Hand-over note after the visit to the line contractor.

They extend low-voltage overhead lines and need an insulation piercing connector for aerial bundled cable. It taps an insulated branch core off an insulated main core without stripping either. Crews fit it in gloves, on live mains with the branch unloaded.

- **Volume:** 300,000 a year.
- **Cables:** HD 626 aluminium cores, 35 to 70 mm², 9.6 to 12.8 mm over insulation up to 2 mm thick, in any pairing of main and branch. The main stays uncut. The branch may leave in either direction, and its cut end must be sealed.
- **Electrical:** 0.6/1 kV, 50 Hz. 200 A, which is what their largest core carries, and 4.5 kA for one second. EN 50483-4 applies, including 6 kV for a minute under water.
- **Tools:** crews carry 13, 17 and 18 mm sockets and open spanners with 200 mm handles, and no torque wrench. Hand force may not pass 100 N. Correct tightness must not depend on the fitter's feel, and an inspector must be able to see that it was reached.
- **Removal:** once, with the same tools, after which the connector is scrapped.
- **Handling:** it arrives as one unit, with nothing separate to drop before it is clamped.
- **Size:** the bundle is crowded, so the rigid part may be at most 80 mm along the cable and 75 mm across it.
- **Mass:** 250 g at most, as crews carry pouches full of them.
- **Weather:** sun, rain and frost.
- **Cost:** €3 ex works.

The maker is a plastics and rubber moulder with its own press shop. Moulds for body-sized parts must open in one straight pull, and assembly is by hand with small bench presses.

**Design reasoning**

## What the cables and the fitter's arm allow

The uncut main has to enter from the side, so one flank must open by more than 12.8 mm. I aim for 15 mm. A 70 mm² core beside a 35 mm² core differs by up to 3.2 mm in diameter, and the jaws must cope with that too.

To drive contacts through the insulation and hold them on the strands, I allow 7 to 10 kN per cable, 14 to 20 kN in all. This is an estimate for the type test to confirm. The fitter can give 100 N × 0.2 m = 20 N m.

## Two bolts, in line between the cables

One M8 bolt at the low end of that load needs 0.2 × 14 kN × 8 mm = 22 N m, already too much. A thicker bolt needs more. Two M8 bolts at 14 N m give 14 / (0.2 × 0.008) = 8.75 kN each, for 70 N at the handle.

A bolt outside the main would block its way in, so both stand between the channels. Side by side across the cables, 24.5 mm apart, they would widen the body from 56 to about 80 mm, over the limit before anything is added. In line along the cables, the body is 56 mm wide with channels 34 mm apart. The bolt pitch of 24.5 mm leaves 0.5 mm between 24 mm washers.

## Unequal cables under one jaw

A difference of 3.2 mm over 34 mm tilts the upper jaw by 5.4°. Its bolt holes are therefore 8.8 mm long across the cables at the teeth and 13 mm at the washers. The narrow end centres the teeth within 0.4 mm, and the flare lets the jaw rock by more than 6°.

Beside a 13 mm hole, a bare bolt head would keep a seat of only about 48 mm², hence the large washers. With equal cables they press on a flat about 17 mm wide, at 8.75 kN / 269 mm² = 33 MPa.

Tilting has a price. The head then bears on one edge, 6.5 mm off centre, so the smaller cable gets (17 − 6.5) / 34 = 31% of the load and the larger one 12.1 kN. The washers also press well above 33 MPa on that side of the flat.

## Eight identical blades

Each half holds four blades that bridge both channels, so current passes straight from main to branch. Each has three teeth per cable. The middle tooth is about 2.8 mm deep, which leaves 0.8 mm for the strands behind 2 mm of insulation.

The blades also stiffen the jaws. The narrowest section, between the bridge and the comb, is 7.2 × 2.28 mm. If the blades take half the bending, it sees 1.5 kN × 4.8 mm / 20 mm³ = about 360 MPa. Hard copper would yield at that. Hard-rolled brass yields near 430 MPa, and its lower conductivity is affordable: eight sections of 16.5 mm² carry 200 A at 1.5 A/mm².

Two blades per half would save brass, but would double the mean pressure on the plastic slot floors from 49 to 98 MPa. I keep four.

The blades are stamped from strip and tinned, so that brass and aluminium do not corrode each other. They are alike end for end, so either end may go to the main.

## One rubber piece per half

Separate pads for each channel would leave the blade slots between them open to water. One EPDM moulding per half therefore has two pads linked by four tongues, which plug those slots. Boots surround the combs, and plugs shut the coring pockets under the pads. The pads run 7 mm past the outer blades. The same seal fits both halves, and a rib in the body keys it.

## Sealing a branch that may leave either way

A rigid cap on the body, as deep as the 56 mm soft one chosen here, would take it past the 80 mm limit and fix the branch's direction. Instead, the upper body carries a flat, grooved loop at each end of the tap channel, and a soft TPE cap hangs beside each on its own tether. The fitter slides one cap into the loop where the branch is to end, and pushes the core through into it.

## Tightness that shows

A special bolt with a breaking neck would do, but €3 favours a standard bolt with a moulded head pressed on. Its 13 mm hex is tied to a sleeve by six necks of 3.9 mm² at a radius of 8.5 mm. At 60 to 75 MPa in shear they part at 12 to 15 N m.

Hex and collar come away together, which an inspector can see. An 18 mm hex sleeve stays for removal. PBT-GF30 is chosen because moisture hardly changes its strength.

## Bodies that leave the mould in one pull

Metal jaws would be a hazard on a live main, so both bodies are black glass-filled polyamide, PA6-GF30. Closed loops would need slides. These are open toward the top, and the tether lugs are shaped partly from above and partly from below. Pockets under the pads core out the thick places and leave 3.5 mm of roof, measured along the bolts.

The lower body has two 17 mm hex bosses for the holding spanner, with the nuts inside. Arms and loops on the upper body overlap the lower body's ends and keep opposing blades in line.

## Bought parts and the spring

Bolts are ISO 4017 M8 × 70, nuts ISO 4032, washers ISO 7093, all zinc-coated. Twelve turns open the jaws by 15 mm with the nuts still fully engaged.

A fitter who turned on would have the bolts out of their nuts after about 20 turns. The last 2.4 mm of each bolt is therefore staked beyond its nut, which stops it after 15.8 mm, or about 12.6 turns.

A coil of 0.6 mm stainless wire between the bolts pushes the halves apart. At about 0.41 N/mm it gives 12 N shut and 6 N open, twice the connector's weight.

## Order of assembly

1. Set four blades in each body, grease the teeth, and press a seal over them.
2. Press the nuts into the bosses.
3. Stand the spring in its well and lower the upper half onto it.
4. Add washers and bolts, stake the bolts' ends beyond the nuts, then press on the shear heads.
5. Snap the cap tethers into their lugs.

## Check against the brief

- **Volume and maker's limits:** the limits are met. The bodies need no slides, and assembly needs only hand work and bench presses. That this yields 300,000 a year isn't shown: mould cavities and the time to assemble 23 pieces have to be worked out.
- **Cable range and side entry:** met, 15 mm against 12.8 mm.
- **Any pairing:** missed. The jaw tilts far enough, but the smaller core then gets 5.4 kN and the larger 12.1 kN, both outside the 7 to 10 kN I allowed. Before release, the seats under the bolt heads must be changed so that the pull stays near each bolt's axis as the jaw tilts, and each core gets about 17.5 / 2 = 8.75 kN. A crowned steel bar under the washers might do it, but its friction, and what keeps the washers from turning on it, have to be worked out. The model doesn't have such seats yet; its own are flat. Both contacts and the washer seats are to be tested.
- **Either direction, sealed end:** met in layout; the seal is to be tested.
- **200 A and 4.5 kA:** 1.5 and 34 A/mm² in the blades. Heating at the tooth contacts is to be tested.
- **1 kV, 6 kV under water and the rest of EN 50483-4:** to be tested. The walls between the blade slots and the bolt holes or spring well thin to about 1.2 mm.
- **Live work in gloves:** to be tested. The bolts' bare ends stand out of the bosses, and only those thin walls part them from live blades.
- **Hand force:** 75 N at the highest expected break torque, at room temperature. Frost strengthens the necks, so tests must show that they still part below 20 N m.
- **Tightness without feel:** visible by design. The neck size must be tuned by torque tests, in frost and summer heat too. Forcing a bolt open against its stake with 12 to 15 N m also breaks its head off, which is a false sign of tightness, so the fitting instructions must have such a connector scrapped.
- **Removal:** by 18 mm socket; the sleeve's strength is to be tested.
- **One unit:** met. The staked ends keep the bolts in their nuts and leave the twelve opening turns free. The torque that a stake withstands is to be tested.
- **Size:** met in plan, 67 mm along and 64 mm across, over loops and lugs. Along the bolts it is 90.5 mm, or 76.5 mm once the hexes are off; the buyer must be asked whether the 75 mm applies there too.
- **Mass:** missed, at about 300 g. Steel fasteners make up about 80 g and blades about 75 g. The clamp load needs the steel, and even half the blades would save only about 37 of the 50 g. Before release, the buyer must be asked to take 300 g, plus whatever the changed bolt and nut seats add.
- **Weather:** to be tested.
- **Cost:** not costed yet, which must be done before release. Standard bolts, one blade, one seal and one cap for all positions, and slide-free body moulds serve it.

Two more weak spots remain. Each nut presses its plastic seat with at least 8.75 kN / 91 mm² = 96 MPa and will bed in, which slackens the clamp. The nuts must get wider seats, in bosses reshaped to suit. The brass works close to yield. With 8.75 kN on each core it would see only about 260 MPa, but its share of the bending has to be worked out.

design.py (build123d, millimetres) builds the pieces and their assembly, and ends with product, the parts list, where each made piece names the folder of its shop programs. Its other words: bodies: what moves as one, the first standing still; joins: how the copies of a body hold; joints: a tree, each at 0 in the pose drawn; after: joints that move first; stops: copies that meet at the end of a range; followers: pushed along until they touch; springs: their two ends; order: each copy with the way it comes from, and how far; show: about six seconds of the product at work; stands: false if it is held, hung or bolted down; yearly: how many are made in a year; spec: the ratings, loads, sizes and flows of such a product; tools: tool points with their payload.

FILE: design.py
"""Two-bolt insulation piercing connector for aerial bundled cable: 35 to 70 mm2, 1 kV, 200 A."""
from math import cos, radians, sin, tan

from build123d import *


# Bodies: x across the cables, y along them, z from the plane where the seals meet
HALF_W, UPPER_HALF_L, LOWER_HALF_L = 28, 26.5, 26.1
FACE, EAVE, SEAT, CREST = 0.75, 8.5, 21, 22  # the crest is cut to a flat 17 wide, on which a washer presses with 33 MPa
DRAFT, FINE_DRAFT, END_LEAN, WALL, EDGE_R = 1, 0.6, 5, 3.5, 0.6
MAIN_X, TAP_X = 17, -17  # channels for HD 626 cores, 9.6 to 12.8 over the insulation
TROUGHS = {MAIN_X: (9, 6.2), TAP_X: (8, 6)}  # half width, depth
NOTCH_X, NOTCH_FLOOR, NOTCH_W = 14, 14, 6
BOLT_PITCH, BOLT_HOLE = 24.5, 8.4  # ISO 273 fine
BOLT_YS = (-BOLT_PITCH / 2, BOLT_PITCH / 2)
THROAT, FLARE = 8.8, 13  # the upper holes centre the teeth within 0.4 at any opening, and flare for 6 degrees of rock
WELL_D, WELL_FLOOR, DRAIN_D = 5, 17.5, 2  # the spring's seat and guide between the bolts
CORE_W, CORE_START, CORE_END, KEY_W = 3.4, 8.5, 23.7, 2.5  # pockets under the pads; a rib across one of them keys the seal
SLIT_L, SLIT_W, END_SLIT_Y = 13, 2.4, 23.8  # core slits across the spring's seat and behind the arms
LAND_W = 16  # between the troughs, where the empty halves meet
BOSS_AF, BOSS_TOP, NUT_SEAT = 17, 33, 22  # ISO 272 flats for a 17 mm spanner; a plain nut beds into each pocket's floor, as is usual

# Cap loops and guide arms; each pair is the y of a back and a front face at the eave
LOOP_Z, LOOP_R, GROOVE_R, LIP_R, WINDOW_R = -8, 14.5, 13.1, 10.5, 9  # the lip covers 2.5 of a cap's flange
PLATE_Y, RIM_Y, LIP_Y, WINDOW_Y = (26.2, 28.4), (27.5, 33.4), (30, 34), (26.1, 30)
GROOVE_Y = (28.6, 32.1)  # narrows to 2.9 at its foot, where it wedges the soft flange
ARM_X, ARM_KNEE, ARM_TOE, RAMP_TOP = 7, -11, -18.5, 12.5
GUIDE_PLAY, GUIDE_W, GUIDE_FOOT, GUIDE_KNEE, GUIDE_TOP = 0.7, 4, 6, 10, 13
LUG_X, LUG_Y, LUG_Z = -33.3, 23, 6.2  # where a tether passes
LUG_L, LUG_W = 9, 7
EYE_W, EYE_H, EYE_SLIT = 1.8, 1.4, 1  # squeezes the tether

# Blades, alike end for end; their deep bridges take half of a jaw's bending and stay springy
BLADE_T, BLADE_OFFSET, SLOT_PLAY = 2.28, 7, 0.15  # a blade on each side of each bolt, under the washer and clear of the notches
BLADE_YS = [y + side * BLADE_OFFSET for y in BOLT_YS for side in (-1, 1)]
BLADE_L, BLADE_EDGE, BLADE_SHOULDER, BLADE_BACK = 45, 6.5, 12.5, 18
SLOT_W = BLADE_T + SLOT_PLAY + 2 * BLADE_BACK * tan(radians(FINE_DRAFT))  # at its mouth
BACK_W, BLADE_CORNER, BRIDGE_R = 16, 3, 2
TOOTH_PITCH, TOOTH_TIPS, TOOTH_LAND = 2.6, (0.15, 0.7, 0.15), 0.4  # chisel edges; the outer ones reach further, round the conductor
GULLET_APEX, GULLET_R, BUTTRESS = 5.3, 0.5, 30  # round roots; an outer tooth's back slopes, against splaying

# Seals: 7 mm or more of sealed creepage from each blade to the pads' ends, the bolts and the spring
PAD_HALF_L = 27.4  # the outer teeth stand a full 7 behind the mouths
MOUTHS = {MAIN_X: (6.2, 2.2), TAP_X: (5, 2.2)}  # half width and depth of a pad's open end
HOLLOW, MOUTH_L = (4.2, 2.1), 0.5  # further in, a pad hugs the smallest cable
BOOT_WALL, PLUG_TOP = 1.2, 8.5  # a boot round each comb enters the body
SQUEEZE, PLUG_LEAD, SOFT_GRIP = 0.25, 0.4, 0.05  # a side: plug over its socket, its chamfer, fit on blades and in troughs

# Fasteners, spring and shear heads
BOLT_D, BOLT_L, BOLT_CHAMFER, HEAD_H, NUT_H, HEX_AF, THREAD_PITCH = 8, 70, 0.6, 5.3, 6.8, 13, 1.25
STAKE_L = 2.4  # of each bolt's end, crushed beyond the nut at assembly; not drawn
TURNS = 12  # open the jaws by 15 for the main cable, with the nuts still fully engaged
WASHER_D, WASHER_BORE, WASHER_T = 24, 8.4, 2  # ISO 7093
HEAD_SEAT = SEAT + WASHER_T
SPRING_D, SPRING_WIRE, SPRING_COILS, SPRING_FREE = 4.6, 0.6, 44, 64
SOCKET_AF = HEX_AF + 0.15  # takes ISO 4017 heads and ISO 4032 nuts
NUT_GRIP = 4  # depth of the nut's seat
# Crush ribs are cones (length, height, axis behind the flat); a shear head's are short and slim, so they give before its sleeve
NUT_RIB, HEAD_RIB = (NUT_GRIP, 0.4, 0.6), (3, 0.5, 0)
COLLAR_D, COLLAR_H, RECESS_D, RECESS_DEPTH, DRIVE_TOP = 24, 12.5, 21.2, 1.5, 20.5
COLLAR_GAP = 0.5  # over the washer, which tilts with the upper body
DISH_R, DISH_DEPTH = 9, 1.3
SLEEVE_AF, SLEEVE_H, SLEEVE_R = 18, 6.5, 2.5  # the hex that stays on the bolt, for an 18 mm ISO 272 socket
DRIVE_FOOT, DRIVE_CORE_D, SKIRT_BORE = 7, 7, 22
# Six necks of 3.9 mm2 at radius 8.5 shear at 60 to 75 MPa, 12 to 15 N m; PBT, as moisture hardly weakens it
SPOKE_R, SPOKE_L, SPOKE_W, SPOKE_TAPER = 8.6, 3.5, 2.1, 10

# End caps; steps are (start, end, outside diameter at each, bore)
FLANGE_D, FLANGE_T, CAP_MOUTH_D, CAP_LEAD = 26, 3.2, 17.5, 4
CAP_STEPS = [(FLANGE_T, 18, 20.5, 19.5, 15), (19.5, 30, 17, 16.2, 13.2), (31.5, 41, 13.6, 13, 10.8), (42.5, 56, 10.5, 9, 6)]
CAP_L, CAP_WALL = CAP_STEPS[-1][1], 2
CAP_LIPS = {12: (6, 8.5, 11, 13.5), 10.5: (21.5, 24, 26.5), 9: (33.5, 36)}  # bore: depths, for 70, 50 and 35 mm2
LIP_ROOT, LIP_TIP = 1.2, 0.6
RIB_COUNT, RIB_W = 6, 1.6
RIB_PROFILE = [(-1, 11), (-18, 10.1), (-31, 8), (-50, 4.6), (-50, 4), (-1, 4)]  # x, radius
TETHER_D, BUTTON_D, BUTTON_T, BUTTON_TURN = 2, 8.5, 2.2, 35
# Both caps come from one mould, so both limp tethers are drawn in the same flat curve
TETHER_WAY, TETHER_LUG, TETHER_HEADING = [(1.5, 24), (9, 28), (19, 25), (29, 19), (35, 19.5)], (34, 27.5), 112

TILT, CAP_PITCH, CAP_TURNS, HEAD_TURNS = 43, 8.7, (-18, 26.5), (5, 10)
POSE = Pos(0, 0, (BOLT_L - HEAD_SEAT - BOLT_CHAMFER) * cos(radians(TILT)) + BOLT_D / 2 * sin(radians(TILT))) * Rot(0, -TILT, 0)


def slope(height):
    return height * tan(radians(FINE_DRAFT))


def arch(x, half_width, foot, top):
    """A circular segment across the cables, standing on a skirt that reaches below the seal plane."""
    left, right = x - half_width, x + half_width
    with BuildSketch() as outline:
        with BuildLine():
            ThreePointArc((left, foot), (x, top), (right, foot))
            Polyline((right, foot), (right, -1), (left, -1), (left, foot))
        make_face()
    return outline.sketch


def blade_back(play=0):
    """Corners of the blade's back, from the main end to the tap end."""
    end = BLADE_L / 2 + play
    half = [(end, BLADE_SHOULDER - BLADE_CORNER), (end - BLADE_CORNER, BLADE_SHOULDER), (NOTCH_X, BLADE_SHOULDER), (BACK_W / 2, BLADE_BACK)]
    return half + [(-x, z) for x, z in half[::-1]]


def blade_corners():
    """The outline as (x, z, radius): a comb over each channel, the bridge between them, and the back."""
    comb, lean = [], tan(radians(BUTTRESS))
    for i, tip in enumerate(TOOTH_TIPS, -1):
        x = MAIN_X + i * TOOTH_PITCH
        comb += [(x - TOOTH_LAND / 2, tip, 0), (x + TOOTH_LAND / 2, tip, 0), (x + TOOTH_PITCH / 2, GULLET_APEX, GULLET_R)]
    (first, tip, _), (last, _, _) = comb[0], comb[-2]
    half = [(first - (BLADE_EDGE - tip) * lean, BLADE_EDGE, BRIDGE_R), *comb[:-1], (BLADE_L / 2, tip + (BLADE_L / 2 - last) / lean, 0)]
    return [(-x, z, radius) for x, z, radius in half[::-1]] + half + [(x, z, 0) for x, z in blade_back()]


def blade_outline():
    with BuildSketch() as outline:
        Polygon(*[(x, z) for x, z, _ in blade_corners()], align=None)
        for x, z, radius in blade_corners():
            if radius:
                fillet(outline.vertices().sort_by_distance((x, z))[0], radius)
    return outline.sketch


def pocket_plan(spans, width, grow):
    """Rounded pockets across the cables, one for each (first x, last x, y)."""
    with BuildSketch() as plan:
        for start, end, y in spans:
            with Locations(((start + end) / 2, y)):
                RectangleRounded(abs(end - start) + 2 * grow, width + 2 * grow, 1 + grow)
    return plan.sketch


def core_plan(grow=0):
    beside_bolts = [(side * CORE_START, side * CORE_END, y) for side in (-1, 1) for y in BOLT_YS]
    middle = [(CORE_START, CORE_END, 0), (-CORE_START, TAP_X + KEY_W / 2, 0), (TAP_X - KEY_W / 2, -CORE_END, 0)]
    return pocket_plan(beside_bolts + middle, CORE_W, grow)


def boot_plan(grow=0):
    spans = [(side * CORE_START, side * (BLADE_L / 2 + BOOT_WALL), y) for side in (-1, 1) for y in BLADE_YS]
    return pocket_plan(spans, BLADE_T + 2 * BOOT_WALL, grow)


def hex_socket(depth, rib_length, rib_height, sunk):
    """Room for a 13 mm hexagon that enters at z = 0; its crush ribs rise toward the floor."""
    with BuildPart() as socket:
        with BuildSketch():
            RegularPolygon(SOCKET_AF / 2, 6, major_radius=False)
        extrude(amount=depth)
        with Locations((0, 0, depth - rib_length)), PolarLocations(SOCKET_AF / 2 + sunk, 6, start_angle=30):
            Cone(sunk + 0.1, sunk + rib_height, rib_length, align=(Align.CENTER, Align.CENTER, Align.MIN), mode=Mode.SUBTRACT)
    return socket.part


def jaw(half_length):
    """What both bodies share: roof, notches, troughs, blade slots, core pockets and spring seat."""
    with BuildPart() as body:
        with BuildSketch(Plane.XY.offset(EAVE)) as plan:
            Rectangle(2 * HALF_W, 2 * half_length)
        extrude(amount=SEAT - EAVE, taper=END_LEAN)
        extrude(plan.sketch, FACE - EAVE, taper=DRAFT)
        extrude(Plane.XZ * arch(0, HALF_W, EAVE, CREST), HALF_W, both=True, mode=Mode.INTERSECT)
        fillet(body.edges().filter_by(lambda edge: edge.center().Z > EAVE + 1 and abs(edge.center().Y) > 1), EDGE_R)
        # notches in both slopes of the roof
        with BuildSketch(Plane.XY.offset(NOTCH_FLOOR)):
            with GridLocations(2 * NOTCH_X + HALF_W, BOLT_PITCH, 2, 3):
                RectangleRounded(HALF_W, NOTCH_W, EDGE_R)
        extrude(amount=SEAT - NOTCH_FLOOR, taper=-END_LEAN, mode=Mode.SUBTRACT)
        # troughs, and the land between them
        with BuildSketch(Plane.XZ):
            for x, (half_width, depth) in TROUGHS.items():
                with Locations((x, FACE)):
                    Ellipse(half_width, depth - FACE)
        extrude(amount=half_length, both=True, mode=Mode.SUBTRACT)
        Box(LAND_W, 2 * half_length - 1, FACE, align=(Align.CENTER, Align.CENTER, Align.MIN))
        # core pockets follow the roof and step down under the middle notches
        with BuildPart(mode=Mode.SUBTRACT):
            extrude(core_plan(), SEAT, taper=FINE_DRAFT)
            extrude(Plane.XZ * arch(0, HALF_W, EAVE - WALL, CREST - WALL), HALF_W, both=True, mode=Mode.INTERSECT)
            with BuildSketch(Plane.XY.offset(NOTCH_FLOOR - WALL)):
                with GridLocations(2 * (NOTCH_X - 2) + HALF_W, 0, 2, 1):
                    Rectangle(HALF_W, NOTCH_W)
            extrude(amount=SEAT - EAVE, taper=-DRAFT, mode=Mode.SUBTRACT)
        # blade slots, whose floors carry the blades' backs, widened for the seal's boots
        with BuildPart(mode=Mode.SUBTRACT):
            with BuildSketch():
                with Locations([(0, y) for y in BLADE_YS]):
                    Rectangle(BLADE_L + SLOT_PLAY + 2 * slope(BLADE_SHOULDER), SLOT_W)
            extrude(amount=SEAT, taper=FINE_DRAFT)
            with BuildSketch(Plane.XZ):
                Polygon((-HALF_W, 0), (HALF_W, 0), *blade_back(SLOT_PLAY), align=None)
            extrude(amount=HALF_W, both=True, mode=Mode.INTERSECT)
        extrude(boot_plan(), PLUG_TOP + PLUG_LEAD, taper=FINE_DRAFT, mode=Mode.SUBTRACT)
        # spring seat
        with BuildSketch(Plane.XY.offset(WELL_FLOOR)):
            Circle(WELL_D / 2)
            SlotOverall(SLIT_L, SLIT_W)
        extrude(amount=-WELL_FLOOR, taper=-FINE_DRAFT, mode=Mode.SUBTRACT)
    return body.part


def flared_holes():
    """The upper body's bolt holes: close on the bolts at the teeth, long across the cables at the washers."""
    with BuildPart() as holes:
        for y in BOLT_YS:
            for z, length in ((0, THROAT), (SEAT, FLARE)):
                with BuildSketch(Plane((0, y, z))):
                    SlotOverall(length, BOLT_HOLE + 2 * slope(z))
            loft()
    return holes.part


def u_shape(radius, top=EAVE):
    """A U round the tap channel, its legs spread for draft."""
    spread = radius + slope(top - LOOP_Z)
    left, right = (TAP_X - radius, LOOP_Z), (TAP_X + radius, LOOP_Z)
    with BuildSketch() as outline:
        with BuildLine():
            ThreePointArc(left, (TAP_X, LOOP_Z - radius), right)
            Polyline(right, (TAP_X + spread, top), (TAP_X - spread, top), left)
        make_face()
    return outline.sketch


def layer(outline, faces):
    """An outline at the body's end, between two faces that close in downward."""
    (back, front), reach = faces, 32
    lean = slope(reach)
    with BuildPart() as slab:
        with BuildSketch(Plane.YZ):
            Polygon((back + lean, EAVE - reach), (front - lean, EAVE - reach), (front + lean, EAVE + reach), (back - lean, EAVE + reach), align=None)
        extrude(amount=2 * HALF_W, both=True)
        extrude(Plane.XZ * outline, 2 * HALF_W, both=True, mode=Mode.INTERSECT)
    return slab.part


def loop_rooms():
    """Cable window, flange groove and lip opening of both loops, all open toward the top."""
    with BuildPart() as rooms:
        add(layer(u_shape(WINDOW_R, SEAT), WINDOW_Y))
        add(layer(u_shape(GROOVE_R), GROOVE_Y))
        add(layer(u_shape(LIP_R), LIP_Y))
        mirror(about=Plane.XZ)
    return rooms.part


def lug_beds():
    """A tether lies in an open bed at each end of its lug."""
    with BuildPart() as beds:
        with BuildSketch(Plane((LUG_X, 0, LUG_Z - EYE_H / 2))):
            with GridLocations(0, 2 * LUG_Y, 1, 2), GridLocations(0, LUG_W * 2 / 3, 1, 2):
                Rectangle(EYE_W, LUG_W / 3)
        extrude(amount=LUG_W)
    return beds.part


def lugs():
    """Two lugs beside the tap channel; between its beds, each has a slit roof that a tether snaps under"""
    with BuildPart() as pair:
        with BuildSketch(Plane((-HALF_W - LUG_L / 2 + 1, 0, EAVE))):
            with GridLocations(0, 2 * LUG_Y, 1, 2):
                RectangleRounded(LUG_L, LUG_W, 1)
        extrude(amount=2 * (LUG_Z - EAVE), taper=DRAFT)
        add(lug_beds(), mode=Mode.SUBTRACT)
        for width, top in ((EYE_W, LUG_Z + EYE_H / 2), (EYE_SLIT, EAVE)):
            with BuildSketch(Plane((LUG_X, 0, 0))):
                with GridLocations(0, 2 * LUG_Y, 1, 2):
                    Rectangle(width, LUG_W / 3)
            extrude(amount=top, mode=Mode.SUBTRACT)
    return pair.part


def make_upper_body():
    with BuildSketch() as plate:
        add(u_shape(LOOP_R))
        Polygon((-ARM_X, EAVE), (-ARM_X, ARM_TOE), (ARM_X - slope(EAVE - ARM_KNEE), ARM_KNEE), (ARM_X, EAVE), align=None)
    with BuildPart() as body:
        # ramp from the end face out to the guide arm
        with BuildSketch(Plane.YZ.offset(ARM_X)):
            Polygon((WINDOW_Y[0], EAVE), (PLATE_Y[1], EAVE), (WINDOW_Y[0], RAMP_TOP), align=None)
        extrude(amount=-ARM_X - HALF_W)
        extrude(Plane.XZ * arch(0, HALF_W, EAVE, CREST), HALF_W, both=True, mode=Mode.INTERSECT)
        add(layer(plate.sketch, PLATE_Y))
        add(layer(u_shape(LOOP_R), RIM_Y))
        fillet(body.faces().sort_by(Axis.Y)[-1].edges().sort_by(Axis.Z)[:-1], EDGE_R)
        mirror(about=Plane.XZ)
        add(jaw(UPPER_HALF_L))
        add(flared_holes(), mode=Mode.SUBTRACT)
        with BuildSketch():
            with GridLocations(0, 2 * END_SLIT_Y, 1, 2):
                SlotOverall(SLIT_L, SLIT_W)
        extrude(amount=SEAT - WALL, taper=FINE_DRAFT, mode=Mode.SUBTRACT)
        add(loop_rooms(), mode=Mode.SUBTRACT)
        # the loops' backs clear the lower pad's ends as the jaws open
        with BuildSketch(Plane((TAP_X, 0, LOOP_Z))):
            Rectangle(2 * WINDOW_R + 1, 2 * PAD_HALF_L + 0.6)
        extrude(amount=-LOOP_R - 1, taper=-FINE_DRAFT, mode=Mode.SUBTRACT)
        add(lugs())
    return body.part


def make_lower_body():
    inner, root, front, lean = ARM_X + GUIDE_PLAY, LOWER_HALF_L - 1, PLATE_Y[1], 0.1
    nut_seat = hex_socket(NUT_GRIP, *NUT_RIB)
    with BuildPart() as body:
        # a guide block beside each arm of the upper body
        with BuildSketch(Plane.XZ):
            Polygon((inner + lean, GUIDE_FOOT), (inner + GUIDE_W, EAVE), (inner + GUIDE_W - lean, GUIDE_TOP),
                    (inner + lean, GUIDE_TOP), (inner, EAVE), align=None)
        extrude(amount=-front)
        with BuildSketch(Plane.YZ):
            Polygon((root, FACE), (front - lean, FACE), (front, EAVE), (front - lean, GUIDE_KNEE), (root, GUIDE_TOP), align=None)
        extrude(amount=HALF_W, mode=Mode.INTERSECT)
        mirror(about=Plane.XZ)
        add(jaw(LOWER_HALF_L))
        # bosses for the holding spanner, each with a nut seat behind a wider lead
        with BuildSketch(Plane.XY.offset(SEAT - 2)):
            with GridLocations(0, BOLT_PITCH, 1, 2):
                RegularPolygon(BOSS_AF / 2, 6, major_radius=False, rotation=30)
        extrude(amount=BOSS_TOP - SEAT + 2, taper=FINE_DRAFT)
        with BuildSketch(Plane.XY.offset(NUT_SEAT + NUT_GRIP)):
            with GridLocations(0, BOLT_PITCH, 1, 2):
                RegularPolygon(SOCKET_AF / 2 + 0.1, 6, major_radius=False, rotation=30)
        extrude(amount=BOSS_TOP - NUT_SEAT, taper=-FINE_DRAFT, mode=Mode.SUBTRACT)
        with Locations([Pos(0, y, NUT_SEAT + NUT_GRIP) * Rot(180, 0, 30) for y in BOLT_YS]):
            add(nut_seat, mode=Mode.SUBTRACT)
        with BuildSketch(Plane.XY.offset(NUT_SEAT)):
            with GridLocations(0, BOLT_PITCH, 1, 2):
                Circle(BOLT_HOLE / 2)
            Circle(DRAIN_D / 2)  # drains the spring's seat
        extrude(amount=-NUT_SEAT, taper=-FINE_DRAFT, mode=Mode.SUBTRACT)
    return body.part


def make_blade():
    """Lies flat, as it is stamped."""
    with BuildPart() as blade:
        extrude(blade_outline(), BLADE_T / 2, both=True)
    return blade.part


def pad_hollows():
    """The cable beds of a seal, each with a wider mouth at both ends."""
    with BuildPart() as hollows:
        for x, (half_width, depth) in MOUTHS.items():
            extrude(Plane.XZ * arch(x, HOLLOW[0], 0, HOLLOW[1]), PAD_HALF_L, both=True)
            for end in (-1, 1):
                extrude(Plane.XZ.offset(end * (PAD_HALF_L - MOUTH_L / 2)) * arch(x, half_width, 0, depth), MOUTH_L / 2, both=True)
    return hollows.part


def make_seal():
    with BuildPart() as seal:
        # pads, with a lip along each side of the hollow; their rounded ends stand out of the bodies
        with BuildSketch(Plane.XZ):
            for x, (half_width, depth) in TROUGHS.items():
                lip, edge = MOUTHS[x][0] + 0.8, half_width + SOFT_GRIP
                with BuildLine():
                    EllipticalCenterArc((x, FACE), edge, depth - FACE + SOFT_GRIP, arc_size=180)
                    Polyline((x + edge, FACE), (x + lip, 0), (x - lip, 0), (x - edge, FACE))
                make_face()
        extrude(amount=PAD_HALF_L, both=True)
        fillet(seal.edges().filter_by(GeomType.ELLIPSE), EDGE_R)
        # tongues link the pads and shut the slots under the bridges; boots and plugs shut all other openings
        with BuildPart() as plugs:
            extrude(pocket_plan([(TAP_X, MAIN_X, y) for y in BLADE_YS], SLOT_W, SQUEEZE), BLADE_EDGE)
            chamfer(plugs.edges().group_by(Axis.Z)[-1], PLUG_LEAD)
            for plan in (boot_plan(SQUEEZE), core_plan(SQUEEZE)):
                extrude(Plane.XY.offset(FACE) * plan, PLUG_TOP - FACE)
            chamfer(plugs.edges().group_by(Axis.Z)[-1], PLUG_LEAD)
        # a passage that grips each blade and its teeth
        with BuildSketch(*[Plane.XZ.offset(y) for y in BLADE_YS]):
            add(blade_outline())
            offset(amount=-SOFT_GRIP, kind=Kind.INTERSECTION)
        extrude(amount=BLADE_T / 2 - SOFT_GRIP, both=True, mode=Mode.SUBTRACT)
        add(pad_hollows(), mode=Mode.SUBTRACT)
    return seal.part


def sleeve_top():
    with BuildSketch(Plane.XY.offset(SLEEVE_H)) as hexagon:
        RegularPolygon(SLEEVE_AF / 2, 6, major_radius=False)
        fillet(hexagon.vertices(), SLEEVE_R)
    return hexagon.sketch


def make_shear_head():
    """At full torque the drive hex and its collar come away in one, and bare the hex sleeve by which the bolt is undone."""
    ledge = COLLAR_H - RECESS_DEPTH
    with BuildPart() as head:
        with BuildSketch(Plane.XY.offset(COLLAR_GAP)):
            Circle(COLLAR_D / 2)
        extrude(amount=COLLAR_H - COLLAR_GAP, taper=DRAFT)
        for floor, way, bore in ((ledge, 1, RECESS_D), (DRIVE_FOOT, -1, SKIRT_BORE)):
            with BuildSketch(Plane.XY.offset(floor)):
                Circle(bore / 2)
            extrude(amount=way * COLLAR_H, taper=-FINE_DRAFT, mode=Mode.SUBTRACT)
        fillet(head.edges().group_by(Axis.Z)[-1], 0.4)
        # the gap round the drive hex is as wide as the sleeve, whose top is moulded through it
        extrude(sleeve_top(), COLLAR_H, taper=-FINE_DRAFT, mode=Mode.SUBTRACT)
        extrude(sleeve_top(), -SLEEVE_H, taper=FINE_DRAFT)
        with BuildSketch(Plane.XY.offset(SLEEVE_H)):
            RegularPolygon(HEX_AF / 2, 6, major_radius=False)  # for a 13 mm ISO 272 socket
        extrude(amount=DRIVE_TOP - SLEEVE_H, taper=FINE_DRAFT)
        with Locations((0, 0, DRIVE_TOP + DISH_R - DISH_DEPTH)):
            Sphere(DISH_R, rotation=(90, 0, 0), mode=Mode.SUBTRACT)  # dished top
        # a spoke ties each corner to the collar; its foot on the sleeve is the neck that shears
        with BuildSketch(Plane.XY.offset(SLEEVE_H)):
            with PolarLocations(SPOKE_R, 6):
                Trapezoid(SPOKE_W, SPOKE_L, 90 - SPOKE_TAPER, rotation=-90)
        extrude(amount=ledge - SLEEVE_H, taper=FINE_DRAFT)
        # socket for the bolt's head, and a core hole in the drive hex
        add(hex_socket(DRIVE_FOOT, *HEAD_RIB), mode=Mode.SUBTRACT)
        with BuildSketch():
            Circle(DRIVE_CORE_D / 2)
        extrude(amount=DRIVE_TOP - WALL, taper=DRAFT, mode=Mode.SUBTRACT)
    return head.part


def turned(stations, radius=0):
    """A solid about x through (depth from the mouth, diameter), its corners rounded but for the flange's back."""
    with BuildPart() as solid:
        with BuildSketch(Plane.XZ) as profile:
            Polygon((0, 0), *[(-depth, diameter / 2) for depth, diameter in stations], (-stations[-1][0], 0), align=None)
            if radius:
                fillet(profile.vertices().filter_by(lambda corner: corner.Y > 0 and abs(corner.X + FLANGE_T) > 0.1), radius)
        revolve(axis=Axis.X)
    return solid.part


def cap_bore():
    """A lead-in, then a step for each size of cable, with lips that grip its jacket."""
    stations = [(0, CAP_MOUTH_D)]
    for start, end, _, _, bore in CAP_STEPS:
        stations += [(max(start - 1, CAP_LEAD), bore), (min(end - 1, CAP_L - CAP_WALL), bore - 0.3)]
    for (*_, bore), (lip, depths) in zip(CAP_STEPS, CAP_LIPS.items()):
        for depth in depths:
            stations += [(depth + side * width / 2, diameter) for side in (-1, 1) for width, diameter in ((LIP_ROOT, bore), (LIP_TIP, lip))]
    return turned(sorted(stations))


def make_end_cap():
    """A stepped, ribbed cone along -x from its mouth, moulded in one with its flat-lying tether and button."""
    stations = [(0, FLANGE_D), (FLANGE_T, FLANGE_D)]
    for start, end, wide, narrow, _ in CAP_STEPS:
        stations += [(start, wide), (end, narrow)]
    heading = Vector(1, 0).rotate(Axis.Z, TETHER_HEADING)
    with BuildLine() as tether:
        curve = Spline((-FLANGE_T / 2, FLANGE_D / 2 - 1), *TETHER_WAY, Vector(TETHER_LUG) - heading * LUG_W / 2,
                       tangents=[(0, 1), heading], tangent_scalars=(1, 1))
        run = Line(curve @ 1, curve @ 1 + heading * LUG_W)
        bend = JernArc(run @ 1, heading, TETHER_D, BUTTON_TURN)
    with BuildPart() as cap:
        add(turned(stations, EDGE_R))
        with BuildSketch(*[Plane.XY.rotated((360 / RIB_COUNT * i, 0, 0)) for i in range(RIB_COUNT)]):
            Polygon(*RIB_PROFILE, align=None)
        extrude(amount=RIB_W / 2, both=True)
        add(cap_bore(), mode=Mode.SUBTRACT)
        with BuildSketch(Plane(curve @ 0, z_dir=curve % 0)):
            Circle(TETHER_D / 2)
        sweep(path=tether.wire())
        with Locations(Pos(bend @ 1 + bend % 1 * (BUTTON_D - 1) / 2) * Rot(Z=TETHER_HEADING + BUTTON_TURN) * Rot(X=90)):
            Cylinder(BUTTON_D / 2, BUTTON_T)
            with Locations((0, 0, -BUTTON_T / 2), (0, 0, BUTTON_T / 2)):
                Cylinder(BUTTON_D / 2 - 1.2, 0.5, mode=Mode.SUBTRACT)
    return cap.part


def ring(outside, bore, height):
    with BuildPart() as part:
        with BuildSketch():
            Circle(outside / 2)
            Circle(bore / 2, mode=Mode.SUBTRACT)
        extrude(amount=height)
    return part.part


def make_spring():
    return ring(SPRING_D, SPRING_D - 2 * SPRING_WIRE, 2 * WELL_FLOOR)


def make_washer():
    with BuildPart() as washer:
        add(ring(WASHER_D, WASHER_BORE, WASHER_T))
        fillet(washer.edges().group_by(Axis.Z)[-1].sort_by(SortBy.LENGTH)[-1], EDGE_R)  # rolled over by its blanking die
    return washer.part


def make_bolt():
    with BuildPart() as bolt:
        Cylinder(BOLT_D / 2, BOLT_L, align=(Align.CENTER, Align.CENTER, Align.MAX))
        chamfer(bolt.edges().sort_by(Axis.Z)[0], BOLT_CHAMFER)
        with BuildSketch():
            RegularPolygon(HEX_AF / 2, 6, major_radius=False)
        extrude(amount=HEAD_H)
    return bolt.part


def make_nut():
    with BuildPart() as nut:
        with BuildSketch():
            RegularPolygon(HEX_AF / 2, 6, major_radius=False)
            Circle(BOLT_D / 2, mode=Mode.SUBTRACT)
        extrude(amount=NUT_H)
    return nut.part


if __name__ == "__main__":
    upper, lower = POSE, POSE * Rot(X=180)
    heads = [upper * Pos(0, y, HEAD_SEAT) * Rot(Z=turn) for y, turn in zip(BOLT_YS, HEAD_TURNS)]
    caps = [Pos((upper * Pos(LUG_X, y, LUG_Z)).position) * Rot(Z=turn) * Rot(Y=-CAP_PITCH) * Rot(X=roll) * Pos(-Vector(TETHER_LUG))
            for y, turn, roll in zip((-LUG_Y, LUG_Y), CAP_TURNS, (0, 180))]
    blade, seal, shear_head, cap = make_blade(), make_seal(), make_shear_head(), make_end_cap()
    bolt, nut, washer = make_bolt(), make_nut(), make_washer()
    assembly = Compound(children=[
        upper * make_upper_body(),  # Upper body-1
        lower * make_lower_body(),  # Lower body-1
        *[half * Pos(0, y, 0) * Rot(X=90) * blade for half in (upper, lower) for y in BLADE_YS],  # Contact blade
        *[half * seal for half in (upper, lower)],  # Seal
        upper * Pos(0, 0, -WELL_FLOOR) * make_spring(),  # Spring-1
        *[upper * Pos(0, y, -NUT_SEAT - NUT_H) * Rot(Z=30) * nut for y in BOLT_YS],  # Nut
        *[upper * Pos(0, y, SEAT) * washer for y in BOLT_YS],  # Washer
        *[place * bolt for place in heads],  # Bolt
        *[place * shear_head for place in heads],  # Shear head
        *[place * cap for place in caps],  # End cap
    ])


def at(x, y, z):
    return list((POSE * Pos(x, y, z)).position)


UP, DOWN, TAP_SIDE = list(Plane(POSE).z_dir), list(-Plane(POSE).z_dir), list(-Plane(POSE).x_dir)
OPENING = BOLT_L - HEAD_SEAT - NUT_SEAT - NUT_H - STAKE_L  # until the bolts' staked ends meet their nuts
UNDONE = 360 * OPENING / THREAD_PITCH
BLADES = [f"Contact blade-{n + 1}" for n in range(2 * len(BLADE_YS))]
UPPER_BLADES, LOWER_BLADES = BLADES[:len(BLADE_YS)], BLADES[len(BLADE_YS):]
SCREW = {"type": "screw", "on": "lower half", "axis": UP, "pitch": THREAD_PITCH, "range": [0, UNDONE]}

product = {
    "name": "Two-bolt insulation piercing connector",
    "yearly": 300000,
    # The silicone grease on the teeth and in the caps is not drawn
    "pieces": {
        "Upper body": {"folder": "upper_body", "material": "PA6-GF30", "finish": "black plastic"},
        "Lower body": {"folder": "lower_body", "material": "PA6-GF30", "finish": "black plastic"},
        "Contact blade": {"folder": "blade", "material": "brass C260", "finish": "tin"},
        "Seal": {"folder": "seal", "material": "rubber EPDM", "finish": "black rubber"},
        "Shear head": {"folder": "shear_head", "material": "PBT-GF30", "finish": "black plastic"},
        "Spring": {"folder": "spring", "material": "stainless steel 304", "finish": "stainless steel"},
        "End cap": {"folder": "end_cap", "material": "TPE", "finish": "black rubber"},
        "Bolt": {"bought": f"ISO4017 M{BOLT_D}x{BOLT_L}", "finish": "zinc steel"},
        "Nut": {"bought": f"ISO4032 M{BOLT_D}", "finish": "zinc steel"},
        "Washer": {"bought": "large washer ISO 7093 8.4 x 24 x 2, galvanised", "material": "steel", "finish": "zinc steel", "grams": 6},
    },
    # The caps dangle on limp tethers until one is slid into a loop, and each drive hex breaks off at full torque
    "bodies": {
        "lower half": ["Lower body-1", *LOWER_BLADES, "Seal-2", "Nut-1", "Nut-2"],
        "upper half": ["Upper body-1", *UPPER_BLADES, "Seal-1", "Washer-1", "Washer-2", "End cap-1", "End cap-2"],
        "front bolt": ["Bolt-1", "Shear head-1"],
        "rear bolt": ["Bolt-2", "Shear head-2"],
    },
    "joins": [
        *[["Seal-1", other, "press"] for other in ("Upper body-1", *UPPER_BLADES)],  # the seal keeps the blades in their slots
        *[["Seal-2", other, "press"] for other in ("Lower body-1", *LOWER_BLADES)],
        *[[f"Nut-{n}", "Lower body-1", "press"] for n in (1, 2)],
        *[[f"Shear head-{n}", f"Bolt-{n}", "press"] for n in (1, 2)],
        *[[f"End cap-{n}", "Upper body-1", "snap"] for n in (1, 2)],
    ],
    # The upper half also rocks across the cables, and the bolts are turned alternately, a little at a time
    "joints": [
        {"name": "jaw", "type": "slide", "on": "lower half", "moves": "upper half", "at": at(0, 0, 0), "axis": UP, "range": [0, OPENING]},
        {"name": "front bolt", "moves": "front bolt", "at": at(0, BOLT_YS[0], -NUT_SEAT), **SCREW, "after": {"rear bolt": UNDONE}},
        {"name": "rear bolt", "moves": "rear bolt", "at": at(0, BOLT_YS[1], -NUT_SEAT), **SCREW},
    ],
    "followers": [{"joint": "jaw", "between": ["Washer-1", "Bolt-1"], "toward": 1}],  # the spring keeps the upper half under the bolt heads
    "stops": [{"joint": "jaw", "at": 0, "between": ["Lower body-1", "Upper body-1"]}],
    "springs": [{"copy": "Spring-1", "from": ["lower half", at(0, 0, -WELL_FLOOR)], "to": ["upper half", at(0, 0, WELL_FLOOR)]}],
    "order": [
        {"put": ["Lower body-1"]},
        {"put": LOWER_BLADES, "from": UP, "travel": 25},
        {"put": ["Seal-2"], "from": UP, "travel": 20},
        {"put": ["Nut-1", "Nut-2"], "from": DOWN, "travel": 20},
        {"put": ["Spring-1"], "from": UP, "travel": 25},
        {"group": "top", "steps": [
            {"put": ["Upper body-1"]},
            {"put": UPPER_BLADES, "from": DOWN, "travel": 45},
            {"put": ["Seal-1"], "from": DOWN, "travel": 35}]},
        {"put": ["@top"], "from": UP, "travel": 45},
        {"put": ["Washer-1", "Washer-2"], "from": UP, "travel": 15},
        {"put": ["Bolt-1", "Bolt-2"], "from": UP, "travel": BOLT_L + 5},  # screwed in for the last 25, against the spring, then staked
        {"put": ["Shear head-1", "Shear head-2"], "from": UP, "travel": 15},
        {"put": ["End cap-1", "End cap-2"], "from": UP, "travel": 15},
    ],
    "show": [{"move": {"front bolt": angle, "rear bolt": angle}, "seconds": 3} for angle in (360 * TURNS, 0)],
    "stands": False,  # it hangs on the main cable
    "spec": {
        "volts": 1000, "amps": 200, "hz": 50, "ka": 4.5, "watts_lost": 2, "cooling": "AN", "grams": 300,
        "ip": 67,  # once tightened on both cables, with the branch end capped
        # Current runs from the main core through the eight blades to the tap core; the blades never touch each other
        "mates": [["Seal-1", "ABC main core 35 to 70 mm2", at(MAIN_X, 0, 0), [0, 1, 0]],
                  ["Seal-1", "ABC tap core 35 to 70 mm2", at(TAP_X, 0, 0), [0, 1, 0]],
                  ["Shear head-1", "ISO 272 hex 13"], ["Shear head-2", "ISO 272 hex 13"], ["Lower body-1", "ISO 272 hex 17"]],
        # Both bolts are undone by the 18 mm hexes that the sheared heads leave, with the branch off load
        "swap": {"pull": TAP_SIDE, "grip": "Lower body-1", "release": "front bolt", "live": True, "tools": True},
        "loads": [{"joint": name, "newton_metres": 14} for name in ("front bolt", "rear bolt")],  # with both cables in; 8.8 kN a bolt
    },
}
